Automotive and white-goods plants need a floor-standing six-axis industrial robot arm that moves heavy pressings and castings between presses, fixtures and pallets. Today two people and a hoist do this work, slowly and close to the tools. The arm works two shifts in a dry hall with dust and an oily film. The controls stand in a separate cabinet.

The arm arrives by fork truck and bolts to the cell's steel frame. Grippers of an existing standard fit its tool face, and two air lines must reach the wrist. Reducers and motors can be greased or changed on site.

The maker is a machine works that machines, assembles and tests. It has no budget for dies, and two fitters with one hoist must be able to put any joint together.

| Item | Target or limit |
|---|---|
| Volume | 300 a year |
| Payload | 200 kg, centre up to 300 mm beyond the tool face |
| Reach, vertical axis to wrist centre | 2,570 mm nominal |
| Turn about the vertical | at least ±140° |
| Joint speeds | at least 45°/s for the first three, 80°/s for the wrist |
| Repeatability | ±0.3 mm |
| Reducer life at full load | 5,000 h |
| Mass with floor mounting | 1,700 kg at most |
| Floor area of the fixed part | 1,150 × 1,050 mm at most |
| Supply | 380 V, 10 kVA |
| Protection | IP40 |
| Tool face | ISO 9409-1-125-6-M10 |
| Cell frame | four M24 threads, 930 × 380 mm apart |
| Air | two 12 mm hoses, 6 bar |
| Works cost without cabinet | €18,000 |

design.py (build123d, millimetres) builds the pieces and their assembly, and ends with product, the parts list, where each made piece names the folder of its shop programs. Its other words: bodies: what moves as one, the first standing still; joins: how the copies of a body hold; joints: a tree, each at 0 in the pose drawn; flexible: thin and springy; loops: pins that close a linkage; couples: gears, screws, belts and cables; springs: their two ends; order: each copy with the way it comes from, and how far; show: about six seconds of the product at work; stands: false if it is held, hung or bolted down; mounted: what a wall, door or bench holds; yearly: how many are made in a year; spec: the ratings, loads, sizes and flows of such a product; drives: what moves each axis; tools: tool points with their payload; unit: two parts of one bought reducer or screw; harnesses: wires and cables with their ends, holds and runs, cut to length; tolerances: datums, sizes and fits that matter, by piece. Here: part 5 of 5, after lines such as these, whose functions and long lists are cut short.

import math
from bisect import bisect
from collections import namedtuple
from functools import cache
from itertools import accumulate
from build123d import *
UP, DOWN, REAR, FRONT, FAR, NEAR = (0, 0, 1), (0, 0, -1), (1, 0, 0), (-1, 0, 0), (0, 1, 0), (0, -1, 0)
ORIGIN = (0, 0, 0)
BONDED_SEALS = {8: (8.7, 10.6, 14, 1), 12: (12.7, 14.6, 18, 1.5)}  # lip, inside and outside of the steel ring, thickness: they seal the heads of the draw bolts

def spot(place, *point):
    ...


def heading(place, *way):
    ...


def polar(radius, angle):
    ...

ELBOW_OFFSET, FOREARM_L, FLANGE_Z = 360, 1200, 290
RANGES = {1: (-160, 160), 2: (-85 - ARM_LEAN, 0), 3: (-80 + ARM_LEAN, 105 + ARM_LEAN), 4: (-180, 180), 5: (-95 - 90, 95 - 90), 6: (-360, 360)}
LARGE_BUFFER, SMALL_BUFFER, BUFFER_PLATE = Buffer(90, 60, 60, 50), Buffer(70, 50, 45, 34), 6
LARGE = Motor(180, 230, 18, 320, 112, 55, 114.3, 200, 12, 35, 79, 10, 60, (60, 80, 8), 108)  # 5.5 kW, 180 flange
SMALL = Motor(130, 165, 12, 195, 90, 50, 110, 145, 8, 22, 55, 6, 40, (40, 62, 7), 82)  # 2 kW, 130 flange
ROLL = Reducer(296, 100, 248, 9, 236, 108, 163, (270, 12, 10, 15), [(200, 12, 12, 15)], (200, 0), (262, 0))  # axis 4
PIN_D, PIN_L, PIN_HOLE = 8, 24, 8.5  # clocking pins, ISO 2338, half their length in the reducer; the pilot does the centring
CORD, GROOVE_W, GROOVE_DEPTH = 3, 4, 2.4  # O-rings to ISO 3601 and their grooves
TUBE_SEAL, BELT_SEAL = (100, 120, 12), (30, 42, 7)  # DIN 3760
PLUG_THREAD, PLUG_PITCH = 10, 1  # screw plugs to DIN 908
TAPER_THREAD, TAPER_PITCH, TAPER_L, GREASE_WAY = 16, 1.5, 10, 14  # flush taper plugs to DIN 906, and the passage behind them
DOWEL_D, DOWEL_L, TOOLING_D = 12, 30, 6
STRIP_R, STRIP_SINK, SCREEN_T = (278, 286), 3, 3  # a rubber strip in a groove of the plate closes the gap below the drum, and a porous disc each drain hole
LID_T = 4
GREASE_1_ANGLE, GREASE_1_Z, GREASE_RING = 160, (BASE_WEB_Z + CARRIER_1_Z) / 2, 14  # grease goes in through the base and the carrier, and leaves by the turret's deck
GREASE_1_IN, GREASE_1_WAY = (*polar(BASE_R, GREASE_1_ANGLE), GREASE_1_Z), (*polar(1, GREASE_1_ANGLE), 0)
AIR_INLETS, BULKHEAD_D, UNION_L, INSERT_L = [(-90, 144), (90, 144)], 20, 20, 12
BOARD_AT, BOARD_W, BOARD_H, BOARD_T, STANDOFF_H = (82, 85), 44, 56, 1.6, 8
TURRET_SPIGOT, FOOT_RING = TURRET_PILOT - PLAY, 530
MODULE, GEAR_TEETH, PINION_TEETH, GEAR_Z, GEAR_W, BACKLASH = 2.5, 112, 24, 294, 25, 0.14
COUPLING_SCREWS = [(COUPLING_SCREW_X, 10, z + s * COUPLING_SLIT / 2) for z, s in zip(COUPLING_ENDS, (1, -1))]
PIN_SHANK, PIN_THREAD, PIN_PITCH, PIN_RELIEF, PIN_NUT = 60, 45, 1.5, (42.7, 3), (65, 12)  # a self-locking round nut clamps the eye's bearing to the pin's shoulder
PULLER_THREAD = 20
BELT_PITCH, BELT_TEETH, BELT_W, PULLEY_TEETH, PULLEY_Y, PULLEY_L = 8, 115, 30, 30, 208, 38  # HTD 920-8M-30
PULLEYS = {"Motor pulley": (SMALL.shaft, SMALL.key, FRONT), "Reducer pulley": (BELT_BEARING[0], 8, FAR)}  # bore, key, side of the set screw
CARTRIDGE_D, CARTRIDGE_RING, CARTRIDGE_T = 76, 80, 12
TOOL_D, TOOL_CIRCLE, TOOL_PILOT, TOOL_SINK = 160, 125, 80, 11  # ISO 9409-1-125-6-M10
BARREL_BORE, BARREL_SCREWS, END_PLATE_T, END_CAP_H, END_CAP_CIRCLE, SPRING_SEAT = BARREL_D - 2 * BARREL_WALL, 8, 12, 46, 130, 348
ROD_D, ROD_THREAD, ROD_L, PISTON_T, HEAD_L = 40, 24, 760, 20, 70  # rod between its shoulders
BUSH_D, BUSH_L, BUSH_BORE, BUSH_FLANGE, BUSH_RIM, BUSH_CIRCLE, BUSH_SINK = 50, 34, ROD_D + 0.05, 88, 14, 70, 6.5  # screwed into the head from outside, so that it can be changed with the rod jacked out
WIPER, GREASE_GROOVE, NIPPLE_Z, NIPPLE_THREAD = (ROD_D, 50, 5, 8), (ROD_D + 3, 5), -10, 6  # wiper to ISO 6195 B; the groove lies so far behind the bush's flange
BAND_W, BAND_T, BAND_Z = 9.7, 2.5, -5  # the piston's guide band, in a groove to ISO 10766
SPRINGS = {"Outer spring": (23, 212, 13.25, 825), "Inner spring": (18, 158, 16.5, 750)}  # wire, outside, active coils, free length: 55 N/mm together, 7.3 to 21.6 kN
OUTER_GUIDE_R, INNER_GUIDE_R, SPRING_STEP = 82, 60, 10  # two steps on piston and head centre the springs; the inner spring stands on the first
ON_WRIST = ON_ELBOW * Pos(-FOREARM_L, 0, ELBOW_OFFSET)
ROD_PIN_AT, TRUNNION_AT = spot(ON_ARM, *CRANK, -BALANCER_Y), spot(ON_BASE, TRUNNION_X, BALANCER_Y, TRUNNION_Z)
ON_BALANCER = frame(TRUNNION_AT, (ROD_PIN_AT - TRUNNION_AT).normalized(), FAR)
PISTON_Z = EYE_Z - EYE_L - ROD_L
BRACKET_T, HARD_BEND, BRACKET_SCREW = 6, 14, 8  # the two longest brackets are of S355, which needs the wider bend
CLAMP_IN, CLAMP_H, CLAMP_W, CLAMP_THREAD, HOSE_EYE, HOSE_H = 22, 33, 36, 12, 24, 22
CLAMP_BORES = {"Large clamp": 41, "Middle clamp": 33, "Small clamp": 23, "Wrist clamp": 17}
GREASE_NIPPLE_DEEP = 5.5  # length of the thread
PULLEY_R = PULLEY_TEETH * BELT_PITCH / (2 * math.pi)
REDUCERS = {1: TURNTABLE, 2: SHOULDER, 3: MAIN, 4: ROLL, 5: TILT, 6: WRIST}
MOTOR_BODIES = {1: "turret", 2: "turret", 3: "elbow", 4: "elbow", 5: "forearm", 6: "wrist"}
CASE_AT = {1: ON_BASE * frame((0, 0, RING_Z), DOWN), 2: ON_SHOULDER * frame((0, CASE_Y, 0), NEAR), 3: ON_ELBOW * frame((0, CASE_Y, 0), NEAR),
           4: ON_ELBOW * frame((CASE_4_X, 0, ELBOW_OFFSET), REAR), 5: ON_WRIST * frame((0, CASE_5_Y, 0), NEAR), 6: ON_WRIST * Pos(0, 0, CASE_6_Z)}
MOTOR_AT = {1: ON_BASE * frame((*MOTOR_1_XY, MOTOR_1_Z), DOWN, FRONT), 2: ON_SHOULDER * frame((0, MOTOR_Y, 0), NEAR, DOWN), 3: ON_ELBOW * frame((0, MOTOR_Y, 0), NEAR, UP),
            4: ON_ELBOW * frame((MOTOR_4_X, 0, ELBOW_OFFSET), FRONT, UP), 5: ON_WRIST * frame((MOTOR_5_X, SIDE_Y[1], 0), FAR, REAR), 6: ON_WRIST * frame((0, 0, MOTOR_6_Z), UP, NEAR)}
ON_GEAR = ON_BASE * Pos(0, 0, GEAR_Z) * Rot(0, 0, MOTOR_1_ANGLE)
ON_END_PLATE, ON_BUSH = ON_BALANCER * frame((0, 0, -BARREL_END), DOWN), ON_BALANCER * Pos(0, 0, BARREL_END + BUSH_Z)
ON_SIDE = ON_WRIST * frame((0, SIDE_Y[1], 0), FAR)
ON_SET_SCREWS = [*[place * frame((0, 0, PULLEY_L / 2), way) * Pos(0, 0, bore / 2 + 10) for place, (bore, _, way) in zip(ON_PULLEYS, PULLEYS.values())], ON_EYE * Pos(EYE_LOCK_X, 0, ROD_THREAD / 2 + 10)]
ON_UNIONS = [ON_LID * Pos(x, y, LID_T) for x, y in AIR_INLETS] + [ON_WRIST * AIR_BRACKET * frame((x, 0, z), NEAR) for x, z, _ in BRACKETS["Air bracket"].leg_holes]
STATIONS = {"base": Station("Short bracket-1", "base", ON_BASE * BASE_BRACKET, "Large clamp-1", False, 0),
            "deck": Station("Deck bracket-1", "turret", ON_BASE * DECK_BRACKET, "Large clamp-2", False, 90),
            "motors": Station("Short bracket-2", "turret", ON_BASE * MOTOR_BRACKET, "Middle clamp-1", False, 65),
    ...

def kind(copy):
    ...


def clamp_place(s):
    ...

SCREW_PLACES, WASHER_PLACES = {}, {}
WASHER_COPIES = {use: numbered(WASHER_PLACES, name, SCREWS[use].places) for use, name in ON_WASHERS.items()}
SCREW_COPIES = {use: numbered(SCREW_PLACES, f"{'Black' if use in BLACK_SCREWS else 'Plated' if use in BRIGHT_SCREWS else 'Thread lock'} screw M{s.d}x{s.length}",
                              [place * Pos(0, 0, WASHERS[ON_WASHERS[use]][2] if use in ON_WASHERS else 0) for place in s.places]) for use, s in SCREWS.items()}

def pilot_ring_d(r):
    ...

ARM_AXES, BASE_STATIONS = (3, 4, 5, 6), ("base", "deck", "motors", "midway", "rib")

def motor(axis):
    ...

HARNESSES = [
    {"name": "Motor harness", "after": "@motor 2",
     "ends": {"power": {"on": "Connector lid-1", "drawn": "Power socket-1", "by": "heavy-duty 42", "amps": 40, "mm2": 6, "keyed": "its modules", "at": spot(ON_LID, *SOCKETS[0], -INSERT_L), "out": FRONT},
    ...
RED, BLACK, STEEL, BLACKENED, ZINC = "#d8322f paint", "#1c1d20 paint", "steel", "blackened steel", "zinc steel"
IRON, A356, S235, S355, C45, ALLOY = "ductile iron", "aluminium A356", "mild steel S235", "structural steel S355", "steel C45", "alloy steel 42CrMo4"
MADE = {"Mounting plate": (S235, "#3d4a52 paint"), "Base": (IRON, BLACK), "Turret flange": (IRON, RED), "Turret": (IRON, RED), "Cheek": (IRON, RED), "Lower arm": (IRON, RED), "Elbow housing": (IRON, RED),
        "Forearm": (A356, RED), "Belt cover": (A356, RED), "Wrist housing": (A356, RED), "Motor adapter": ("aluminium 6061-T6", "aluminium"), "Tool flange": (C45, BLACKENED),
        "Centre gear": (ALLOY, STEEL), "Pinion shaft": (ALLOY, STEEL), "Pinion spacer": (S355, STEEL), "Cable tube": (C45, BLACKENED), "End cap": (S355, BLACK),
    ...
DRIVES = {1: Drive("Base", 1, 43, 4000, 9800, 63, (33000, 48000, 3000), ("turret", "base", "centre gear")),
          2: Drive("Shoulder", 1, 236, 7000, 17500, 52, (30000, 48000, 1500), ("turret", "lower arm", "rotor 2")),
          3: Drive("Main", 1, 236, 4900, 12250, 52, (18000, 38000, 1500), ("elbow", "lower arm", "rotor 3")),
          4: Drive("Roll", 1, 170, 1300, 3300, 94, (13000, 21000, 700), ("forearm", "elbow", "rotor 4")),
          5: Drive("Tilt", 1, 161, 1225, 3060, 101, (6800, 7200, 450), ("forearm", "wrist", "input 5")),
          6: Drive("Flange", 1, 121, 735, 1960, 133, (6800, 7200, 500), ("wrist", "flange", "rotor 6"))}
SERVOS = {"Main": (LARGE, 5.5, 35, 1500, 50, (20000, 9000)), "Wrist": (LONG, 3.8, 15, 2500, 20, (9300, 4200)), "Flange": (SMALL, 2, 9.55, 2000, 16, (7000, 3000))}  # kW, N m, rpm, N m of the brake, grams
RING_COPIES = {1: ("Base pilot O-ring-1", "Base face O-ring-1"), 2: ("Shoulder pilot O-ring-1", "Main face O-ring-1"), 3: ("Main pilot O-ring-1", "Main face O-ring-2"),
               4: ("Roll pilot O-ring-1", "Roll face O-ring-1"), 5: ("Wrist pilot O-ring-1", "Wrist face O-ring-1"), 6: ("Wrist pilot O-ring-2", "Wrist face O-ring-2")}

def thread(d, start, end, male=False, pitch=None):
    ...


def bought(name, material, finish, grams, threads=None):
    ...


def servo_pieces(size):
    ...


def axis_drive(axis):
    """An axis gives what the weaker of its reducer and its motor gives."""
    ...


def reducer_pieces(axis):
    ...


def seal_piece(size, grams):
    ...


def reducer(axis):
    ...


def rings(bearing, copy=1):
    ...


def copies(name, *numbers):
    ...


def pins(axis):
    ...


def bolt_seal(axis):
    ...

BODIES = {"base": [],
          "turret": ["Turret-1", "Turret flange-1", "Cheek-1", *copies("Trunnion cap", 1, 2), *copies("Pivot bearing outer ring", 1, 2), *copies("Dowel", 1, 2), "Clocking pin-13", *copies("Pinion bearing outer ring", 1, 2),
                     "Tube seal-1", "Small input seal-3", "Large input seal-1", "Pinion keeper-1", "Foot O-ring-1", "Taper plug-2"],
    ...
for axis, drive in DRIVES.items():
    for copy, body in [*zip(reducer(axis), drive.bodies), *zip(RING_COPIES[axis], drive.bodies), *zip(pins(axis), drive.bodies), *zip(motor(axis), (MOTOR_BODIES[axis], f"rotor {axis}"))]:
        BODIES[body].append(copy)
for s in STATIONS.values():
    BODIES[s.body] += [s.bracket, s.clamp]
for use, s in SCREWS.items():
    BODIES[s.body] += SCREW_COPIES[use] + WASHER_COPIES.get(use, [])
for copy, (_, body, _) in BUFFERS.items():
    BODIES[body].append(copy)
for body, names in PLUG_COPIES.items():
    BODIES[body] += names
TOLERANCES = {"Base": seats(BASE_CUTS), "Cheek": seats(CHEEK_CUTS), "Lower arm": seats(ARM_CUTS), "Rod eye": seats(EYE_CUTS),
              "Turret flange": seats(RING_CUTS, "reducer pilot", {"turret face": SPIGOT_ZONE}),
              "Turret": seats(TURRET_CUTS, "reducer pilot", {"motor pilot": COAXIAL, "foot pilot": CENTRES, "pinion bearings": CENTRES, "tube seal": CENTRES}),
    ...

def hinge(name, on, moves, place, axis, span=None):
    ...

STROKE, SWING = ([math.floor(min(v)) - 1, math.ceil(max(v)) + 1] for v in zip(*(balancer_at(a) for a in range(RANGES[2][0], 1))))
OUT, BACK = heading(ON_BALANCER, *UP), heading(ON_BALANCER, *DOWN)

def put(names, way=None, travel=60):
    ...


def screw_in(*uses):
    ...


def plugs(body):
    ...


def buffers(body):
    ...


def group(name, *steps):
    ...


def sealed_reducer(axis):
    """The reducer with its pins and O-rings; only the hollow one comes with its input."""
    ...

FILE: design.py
def geared_motor(axis):
    return group(f"motor {axis}", put(motor(axis)), put(reducer(axis)[2], heading(MOTOR_AT[axis], *UP), 100), put(bolt_seal(axis), heading(MOTOR_AT[axis], *UP), 80), *screw_in(f"input {axis}"))


def station(name):
    s = STATIONS[name]
    return [put(s.bracket, heading(s.place, *UP), 30), *screw_in(f"{name} bracket"), put(s.clamp, UP) if name == "deck" else put(s.clamp, heading(clamp_place(s), *UP), 20), *screw_in(f"{name} clamp")]


ORDER = [
    group("turntable", *sealed_reducer(1), put("Inlet O-ring-1", DOWN), put("Turret flange-1", UP), *screw_in("case 1"), put("Centre gear-1", UP), *screw_in("centre gear"), put("Foot O-ring-1", UP), put("Clocking pin-13", UP)),
    group("pinion", put("Pinion shaft-1"), put(rings("Pinion bearing"), UP, 220), put("Pinion spacer-1", UP, 200), put(rings("Pinion bearing", 2), UP, 200), put("Circlip-1", UP, 200)),
    group("drained base", put("Base-1"), put(copies("Drain screen", 1, 2, 3, 4, 5, 6), UP, 120)),
    group("base clamp", put(STATIONS["base"].bracket), *station("base")[2:]),
    group("lid", put("Connector lid-1"), put(["Power socket-1", "Signal socket-1"], REAR), *screw_in("sockets", "earth"), put("Earth nut-1", FRONT), put(copies("Air union", 1, 2), REAR), put(copies("Union nut", 1, 2), FRONT),
          put(copies("Standoff", 1, 2, 3, 4), FRONT), put("Battery board-1", FRONT), *screw_in("board"), put("Battery pack-1", FRONT), *screw_in("battery")),
    group("motor 1", put(motor(1)), put("Disc coupling-1", DOWN, 100), *screw_in("coupling")), group("reducer 2", *sealed_reducer(2)), geared_motor(2),
    group("pedestal", put("Turret-1"), put("Tube seal-1", DOWN, 80), put("Small input seal-3", DOWN, 150), put("@pinion", DOWN, 260), put("Pinion keeper-1", DOWN, 80), *screw_in("pinion keeper"),
          put("@turntable", DOWN, 80), *screw_in("turret"), put("Cable tube-1", DOWN, 240), *screw_in("cable tube"), put("@drained base", DOWN, 130), *screw_in("carrier 1"),
          put("Taper plug-1", GREASE_1_WAY), put("Taper plug-2", UP), *buffers("base"), *buffers("turret"), *screw_in("post", "base earth"),
          put("@base clamp", DOWN, 150), *screw_in("base bracket"), *[step for name in BASE_STATIONS[1:] for step in station(name)],
          put("@motor 1", UP, 200), *screw_in("motor 1"), *plugs("turret"),
          put("@reducer 2", NEAR, 100), *screw_in("case 2"), put("Large input seal-1", FAR, 150), put("@motor 2", FAR, 260), *screw_in("motor 2"),
          put("@lid", REAR), *screw_in("lid")),  # the harness and the hoses go in before the lid, while the base is open from below
    put("Mounting plate-1"), put(copies("Locating pin", 1, 2), UP), put("Base strip-1", UP), put("@pedestal", UP), *[put(copy, UP, 95) for names in (WASHER_COPIES, SCREW_COPIES) for copy in names["feet"]],
    group("piston", put("Rod-1"), put("Piston-1", BACK, 80), put("Piston nut-1", BACK), {"put": ["Guide band-1"], "in_place": "wound"}),
    group("bush", put("Guide bush-1"), put("Rod wiper-1", OUT)),
    group("eye", put("Rod eye-1"), put(rings("Pivot bearing", 3), FAR)),
    group("balancer", put("Barrel-1"), put("Front head-1", OUT), put("Trunnion-1", FAR), put("Trunnion-2", NEAR), put("@bush", OUT), *screw_in("guide bush"), put("Grease nipple-1", FAR),
          put(["Outer spring-1", "Inner spring-1"], BACK, 760), put("@piston", BACK, 1000), put("@eye", OUT), put("Set screw-3", FAR),  # a press holds the piston in against the springs meanwhile
          put("End plate-1", BACK), *screw_in("end plate"), put("End cap-1", BACK), *screw_in("end cap"), *plugs("barrel"), put("Breather-1", heading(ON_BALANCER, *NEAR)),
          put(rings("Pivot bearing", 1), FAR), put(rings("Pivot bearing", 2), NEAR)),
    put("@balancer", NEAR, 400), put("Trunnion cap-1", FAR), *screw_in("cap 1"),
    group("arm", put("Lower arm-1"), *buffers("lower arm")), put("@arm", NEAR, 200), *screw_in("carrier 2 inner", "carrier 2 outer"),
    # The pin goes in with the arm upright and the rod jacked out, and its nut is reached through the rib's window; the jack screw stays until the cheek is on
    put("Rod pin-1", NEAR, 200), *screw_in("rod pin"), {"put": ["Pin nut-1"], "path": [(0, 20, 0), (110, 0, 110)]}, put("Pin plug-1", NEAR), *plugs("lower arm"),
    put(copies("Dowel", 1, 2), NEAR), put("Cheek-1", NEAR, 100), *screw_in("cheek"), put("Trunnion cap-2", NEAR), *screw_in("cap 2"),
    group("reducer 3", *sealed_reducer(3)), group("reducer 4", *sealed_reducer(4)), geared_motor(3), geared_motor(4),
    group("elbow", put("Elbow housing-1"), put(pins(4)[1], FRONT), put("@reducer 3", NEAR, 150), *screw_in("case 3"), put("Large input seal-2", FAR, 150), *plugs("elbow"), put("@motor 3", FAR, 260), *screw_in("motor 3"),
          put("@reducer 4", FRONT, 100), *screw_in("carrier 4"), put("Small input seal-1", REAR, 150), put("@motor 4", REAR, 320), *screw_in("motor 4")),
    put("@elbow", FAR, 100), *screw_in("carrier 3 inner", "carrier 3 outer"),
    put("Forearm-1", FRONT),
    *[{"put": [copy], "path": [(-out, 0, 0), (0, *polar(200, ROLL.case[3] + 360 * k / ROLL.case[1]))]} for names, out in ((WASHER_COPIES, 5), (SCREW_COPIES, 56)) for k, copy in enumerate(names["case 4"])],
    group("reducer 5", *sealed_reducer(5)), put("@reducer 5", NEAR, 200), *screw_in("case 5"),
    group("input shaft", put(reducer(5)[2]), put(rings("Belt bearing"), FAR, 80)), group("cartridge", put("Bearing cartridge-1"), put("Cartridge seal-1", FAR), put("@input shaft", FAR, 130)),
    put("Cartridge O-ring-1", FAR, 90), put("@cartridge", FAR, 130), put("Belt keeper-1", FAR, 90), *screw_in("cartridge"),
    put(rings("Tail bearing"), NEAR), put("Wrist housing-1", NEAR, 250), *screw_in("carrier 5"),  # the shaft's other end is backed up while its tail bearing is pressed on
    geared_motor(6), group("axis 6 motor", put("Motor adapter-1"), put("Taper plug-3", FRONT), put("Small input seal-2", DOWN), put("@motor 6", DOWN, 120), *screw_in("motor 6")), put("@axis 6 motor", UP, 330),
    group("reducer 6", *sealed_reducer(6)), put("@reducer 6", UP, 80), *screw_in("case 6"), put("Tool flange-1", UP), *screw_in("carrier 6"), *plugs("flange"),
    *plugs("forearm"), put("Pulley key-1", REAR, 20),
    group("axis 5 motor", put("Motor plate-1"), put(motor(5), NEAR, 80), *screw_in("motor 5")), put("@axis 5 motor", FAR, 280), *screw_in("motor plate"),
    put(["Motor pulley-1", "Reducer pulley-1"], FAR), *[put(f"Set screw-{k + 1}", heading(ON_SET_SCREWS[k], *UP), 40) for k in (0, 1)],
    {"put": ["Timing belt-1"], "in_place": "wound"},  # it is endless, slides on with its pulleys, and is tensioned by the slots of the motor plate
    put("Belt cover-1", FAR, 90), *screw_in("belt cover"),
    *[step for name in ("tail", "cheek", "arm low", "arm high", "loop", "hood", "top", "forearm") for step in station(name)],
    put("Air bracket-1", NEAR), *screw_in("air bracket"), put(copies("Air union", 3, 4), DOWN), put(copies("Union nut", 3, 4), UP), *station("wrist")]

product = {
    "name": "Six-axis industrial robot arm, 200 kg",
    "yearly": 300,
    "pieces": {
        **{name: {"folder": name.lower().replace(" ", "_"), "material": material, "finish": finish} for name, (material, finish) in MADE.items()},
        **{name: piece for axis in DRIVES for name, piece in reducer_pieces(axis).items()},
        **{name: piece for size in SERVOS for name, piece in servo_pieces(size).items()},
        **{f"{name} {ring} ring": bought(sold_as, "bearing steel 100Cr6", STEEL, grams) for ring in ("inner", "outer") for name, sold_as, grams in (
            ("Pinion bearing", "deep groove ball bearing 6208-2RS, 40 x 80 x 18", 185), ("Tail bearing", "deep groove ball bearing 6202-2RS, 15 x 35 x 11", 22),
            ("Belt bearing", "deep groove ball bearing 6205-2RS, 25 x 52 x 15", 65), ("Pivot bearing", "maintenance-free spherical plain bearing GE 50 UK-2RS, 50 x 75 x 35", 280))},
        "Tube seal": seal_piece(TUBE_SEAL, 85), "Large input seal": seal_piece(LARGE.seal, 38), "Small input seal": seal_piece(SMALL.seal, 27), "Cartridge seal": seal_piece(BELT_SEAL, 12),
        **{kind(copy): {"bought": f"ORING {d - CORD}x{CORD}"} for axis, r in REDUCERS.items() for copy, d in zip(RING_COPIES[axis], (pilot_ring_d(r), r.ring))},
        **{f"Bonded seal {part} M{d}": bought(f"bonded seal M{d}, {lip} x {outside} x {t}, nitrile, 400 bar", *words)
           for (d, (lip, _, outside, t)), grams in zip(BONDED_SEALS.items(), (0.5, 1)) for part, *words in (("ring", S235, ZINC, grams), ("lip", "rubber NBR", "black rubber", 0.1))},
        "Rod wiper": bought("metal-cased rod wiper seal {} x {} x {}/{}, ISO 6195 B, nbr".format(*WIPER), "rubber NBR", "black rubber", 12),
        "Guide band": bought(f"piston guide band {BAND_W} x {BAND_T}, bronze-filled PTFE strip, scarf cut for a {BARREL_BORE} bore", "PTFE", "brown plastic", 50) | {"flexible": True},
        "Grease nipple": bought("grease nipple M6, DIN 71412 A, straight", ZINC, ZINC, 3.1, [thread(NIPPLE_THREAD, (0, 0, -GREASE_NIPPLE_DEEP), ORIGIN, True)]),
        "Foot O-ring": {"bought": f"ORING {FOOT_RING}x{CORD}"}, "Cartridge O-ring": {"bought": f"ORING {CARTRIDGE_RING}x{CORD}"}, "Inlet O-ring": {"bought": f"ORING {GREASE_RING}x{CORD}"},
        **{name: bought(f"timing pulley HTD 8M, {PULLEY_TEETH} teeth, {BELT_W} mm belt, bore {bore}, keyway, tapped M8", C45, BLACKENED, 1040,
                        [thread(8, *(Vector(way) * r + (0, 0, PULLEY_L / 2) for r in (PULLEY_R - 5, bore / 2)))]) for name, (bore, _, way) in PULLEYS.items()},
        "Timing belt": bought("timing belt HTD 8M, 8 mm pitch, 30 wide, endless, 920 long, 115 teeth", "rubber", "black rubber", 132) | {"flexible": True},
        "Pulley key": bought("parallel key DIN 6885 A 8 x 7 x 32", C45, STEEL, 13),
        "Disc coupling": bought("backlash-free double disc coupling 82 x 80, 100 N m, clamping hubs, bores 35 with keyway and 35", "aluminium 7075-T6", "aluminium", 900,
                                [thread(8, (x, -1, z), (x, -22, z)) for x, _, z in COUPLING_SCREWS]),
        **{name: bought(f"stop buffer {b.length} x {b.width} x {b.thickness}, polyurethane 95 Shore A on a steel plate, counterbored for 2 x M8", "TPU", "black rubber", grams)
           for name, b, grams in (("Large buffer", LARGE_BUFFER, 570), ("Small buffer", SMALL_BUFFER, 300))},
        "Taper plug": bought("taper screw plug DIN906 M16x1.5, thread coated with sealant", C45, ZINC, 13, [thread(TAPER_THREAD, ORIGIN, (0, 0, -TAPER_L), True, TAPER_PITCH)]),
        "Pin plug": bought("hexagon blanking plug M20x1.5, 36 across flats", "brass C360", "brass", 78, [thread(PULLER_THREAD, ORIGIN, (0, 0, -12), True, PIN_PITCH)]),
        "Breather": bought("breather plug M10x1 with filter", C45, BLACKENED, 55, [thread(PLUG_THREAD, ORIGIN, (0, 0, -8), True, PLUG_PITCH)]),
        "Pin nut": bought("self-locking slotted round nut GUK M45x1.5", C45, ZINC, 140, [thread(PIN_THREAD, ORIGIN, (0, 0, PIN_NUT[1]), False, PIN_PITCH)]),
        "Locating pin": bought("locating pin DIN 6321 B 16 x 13, shank 12 n6", "tool steel O1", STEEL, 30),
        "Base strip": bought("cellular nitrile rubber strip 8 wide, 12 high, 1.77 m long, laid as a ring and pressed to 8 high", "rubber NBR", "black rubber", 100),
        "Drain screen": bought(f"sintered bronze filter disc {TOOLING_D} x {SCREEN_T}, pores 0.1 mm", "phosphor bronze", "bronze", 0.5),
        "Circlip": bought("shaft circlip DIN 471 40 x 1.75, groove 37.5 x 1.85", "spring steel", BLACKENED, 6) | {"flexible": True},
        "Screw plug": bought("screw plug DIN908 M10x1, thread coated with sealant", C45, ZINC, 8, [thread(PLUG_THREAD, ORIGIN, (0, 0, -8), True, PLUG_PITCH)]),
        "Power socket": bought("heavy-duty bulkhead socket size 24 B with two levers, six modules: 3 of 3 contacts 690 V 40 A, 2 of 6 contacts 500 V 16 A, 1 of 12 contacts 250 V 10 A; "
                               "earth rail and screen clamps on its frame", "aluminium A380", "dark grey paint", 480),
        "Signal socket": bought("heavy-duty bulkhead socket size 24 B with two levers, three double modules: six screened inserts of 8 contacts 50 V 5 A with screen clamps", "aluminium A380", "dark grey paint", 460),
        "Battery pack": bought("lithium thionyl chloride battery 3.6 V 3.6 Ah in a screw-on holder with lead", "ABS", "black plastic", 38),
        "Standoff": bought("hexagon standoff M3 x 8, male-female", "brass C360", "brass", 2, [thread(3, ORIGIN, (0, 0, -LID_T), True), thread(3, (0, 0, STANDOFF_H), (0, 0, 2))]),
        "Air union": bought("push-in bulkhead union for 12 mm hose, M20 x 1", "brass C360", "brass", 60, [thread(BULKHEAD_D, ORIGIN, (0, 0, -UNION_L), True, 1)]),
        "Union nut": bought("bulkhead nut M20 x 1", "brass C360", "brass", 8, [thread(BULKHEAD_D, ORIGIN, (0, 0, 5), False, 1)]),
        **{name: bought(f"hinged harness clamp {bore} mm with hose eye and M8 insert", "PA6", "black plastic", 20 + bore, [thread(BRACKET_SCREW, ORIGIN, (0, 0, CLAMP_THREAD))]) for name, bore in CLAMP_BORES.items()},
        "Piston nut": bought(f"all-metal lock nut ISO 7042 M{ROD_THREAD}, class 10", C45, ZINC, 120, [thread(ROD_THREAD, ORIGIN, (0, 0, ROD_THREAD))]),
        **{f"Washer M{d}": {"bought": f"ISO7089 M{d}", "finish": BLACKENED} for d in (8, 10, 20)}, "Thick washer": bought("washer DIN 7349 10.5 x 25 x 4, 300 HV", C45, ZINC, 13),
        "Set screw": {"bought": "ISO4026 M8x10"}, "Earth nut": {"bought": "ISO4032 M6"}, "Dowel": {"bought": f"ISO2338 {DOWEL_D}x{DOWEL_L}"}, "Clocking pin": {"bought": f"ISO2338 {PIN_D}x{PIN_L}"},
        **{name: {"bought": f"ISO4762 {name.split()[-1]}", "finish": BLACKENED if name.startswith("Black") else ZINC} for name in SCREW_PLACES}},
    "bodies": BODIES,
    "joins": [["Front head-1", "Barrel-1", "weld"], ["Trunnion-1", "Barrel-1", "weld"], ["Trunnion-2", "Barrel-1", "weld"],  # MAG fillet welds
              ["Disc coupling-1", "Main rotor-1", "clamp"], ["Disc coupling-1", "Pinion shaft-1", "clamp"],
              *[[copy, "Base-1", "press"] for copy in copies("Drain screen", 1, 2, 3, 4, 5, 6)],
              *[[pin, part, "press"] for axis in REDUCERS for pin, part in zip(pins(axis), (reducer(4)[0], "Elbow housing-1") if axis == 4 else reducer(axis))],
              *[[a, b, "press"] for a, b in (
                  ("Rod wiper-1", "Guide bush-1"), ("Dowel-1", "Turret-1"), ("Dowel-2", "Turret-1"), ("Pivot bearing outer ring-3", "Rod eye-1"),
                  ("Clocking pin-13", "Turret flange-1"), ("Locating pin-1", "Mounting plate-1"), ("Locating pin-2", "Mounting plate-1"),
                  ("Pinion bearing inner ring-1", "Pinion shaft-1"), ("Pinion bearing inner ring-2", "Pinion shaft-1"),
                  ("Belt bearing inner ring-1", "Tilt reducer input-1"), ("Belt bearing outer ring-1", "Bearing cartridge-1"), ("Tube seal-1", "Turret-1"), ("Small input seal-3", "Turret-1"),
                  ("Large input seal-1", "Turret-1"), ("Large input seal-2", "Elbow housing-1"), ("Small input seal-1", "Elbow housing-1"), ("Small input seal-2", "Motor adapter-1"),
                  ("Cartridge seal-1", "Bearing cartridge-1"), ("Tail bearing inner ring-1", "Tilt reducer input-1"))]],
    "joints": [hinge("axis 1", "base", "turret", CASE_AT[1], UP, RANGES[1]), hinge("axis 2", "turret", "lower arm", CASE_AT[2], FAR, RANGES[2]), hinge("axis 3", "lower arm", "elbow", CASE_AT[3], FAR, RANGES[3]),
               hinge("axis 4", "elbow", "forearm", CASE_AT[4], FRONT, RANGES[4]), hinge("axis 5", "forearm", "wrist", CASE_AT[5], FAR, RANGES[5]), hinge("axis 6", "wrist", "flange", CASE_AT[6], UP, RANGES[6]),
               hinge("centre gear", "turret", "centre gear", ON_GEAR, UP), hinge("input 5", "forearm", "input 5", ON_SIDE, FAR),
               *[hinge(f"rotor {a}", MOTOR_BODIES[a], f"rotor {a}", MOTOR_AT[a], way) for a, way in enumerate((UP, FAR, FAR, FRONT, FAR, UP), 1)],
               hinge("balancer swing", "turret", "barrel", ON_BALANCER, FAR, SWING),
               {"name": "balancer stroke", "type": "slide", "on": "barrel", "moves": "rod", "at": spot(ON_BUSH, 0, 0, -BUSH_L / 2), "axis": OUT, "range": STROKE}],
    "loops": [{"between": ["rod", "lower arm"], "at": ROD_PIN_AT, "axis": FAR}],
    "springs": [{"copy": f"{name}-1", "from": ["rod", spot(ON_BALANCER, 0, 0, PISTON_Z + step)], "to": ["barrel", spot(ON_BALANCER, 0, 0, SPRING_SEAT - step)]} for name, step in zip(SPRINGS, (0, SPRING_STEP))],
    "couples": [*[{"follows": d.bodies[2], "drive": f"axis {a}", "ratio": d.ratio * (-1 if a in (1, 3, 4) else 1), "between": [reducer(a)[2], reducer(a)[a != 4]], "unit": True} for a, d in DRIVES.items()],
                {"follows": "rotor 1", "drive": "centre gear", "ratio": -GEAR_TEETH / PINION_TEETH, "between": ["Pinion shaft-1", "Centre gear-1"]},
                {"follows": "rotor 5", "drive": "input 5", "ratio": 1, "between": ["Motor pulley-1", "Reducer pulley-1"], "belt": "Timing belt-1"}],
    # With the load's centre 300 beyond the flange, weight asks at most 6,500 N m of axis 2 (10,350 without the balancer), 5,150 of axis 3 and 1,215 of axes 4 and 5.
    # A reducer's rating holds for 6,000 hours at 90 degrees a second; at the speed of axis 3 the same life allows it 5,780.
    "drives": [axis_drive(axis) for axis in DRIVES],
    "tools": [{"on": "Tool flange-1", "at": spot(ON_WRIST, 0, 0, FLANGE_Z), "payload_kg": 200}],  # the load's centre may lie 300 beyond the flange
    "tolerances": TOLERANCES,
    "harnesses": HARNESSES,
    "order": ORDER,
    "show": [{"move": {"axis 2": -60, "axis 3": 45, "axis 5": -165}, "seconds": 1.7}, {"move": {"axis 1": 65, "axis 2": -35, "axis 3": 35, "axis 5": -180, "axis 6": 120}, "seconds": 1.2},
             {"move": {"axis 2": -75, "axis 3": 40, "axis 5": -145, "axis 6": 180}, "seconds": 0.9}, {"move": {"axis 1": 30, "axis 2": -35, "axis 3": 50, "axis 4": 80, "axis 5": -60, "axis 6": 90}, "seconds": 1.1},
             {"move": {f"axis {a}": 0 for a in DRIVES}, "seconds": 1.2}],
    "stands": False,
    "mounted": ["Mounting plate-1"],
    "spec": {"grams": 1100000 + 180000,
             "volts": 380, "watts": 10000, "ip": 40,  # the cabinet's supply, 10 kVA
             "mates": [["Tool flange-1", f"PCD {TOOL_CIRCLE}"]],
             "flows": [{"of": "air", "bar": 6, "in": spot(a, 0, 0, UNION_L - 3), "out": spot(b, 0, 0, 3 - UNION_L), "bore": 7} for a, b in zip(ON_UNIONS, ON_UNIONS[2:])]},
}
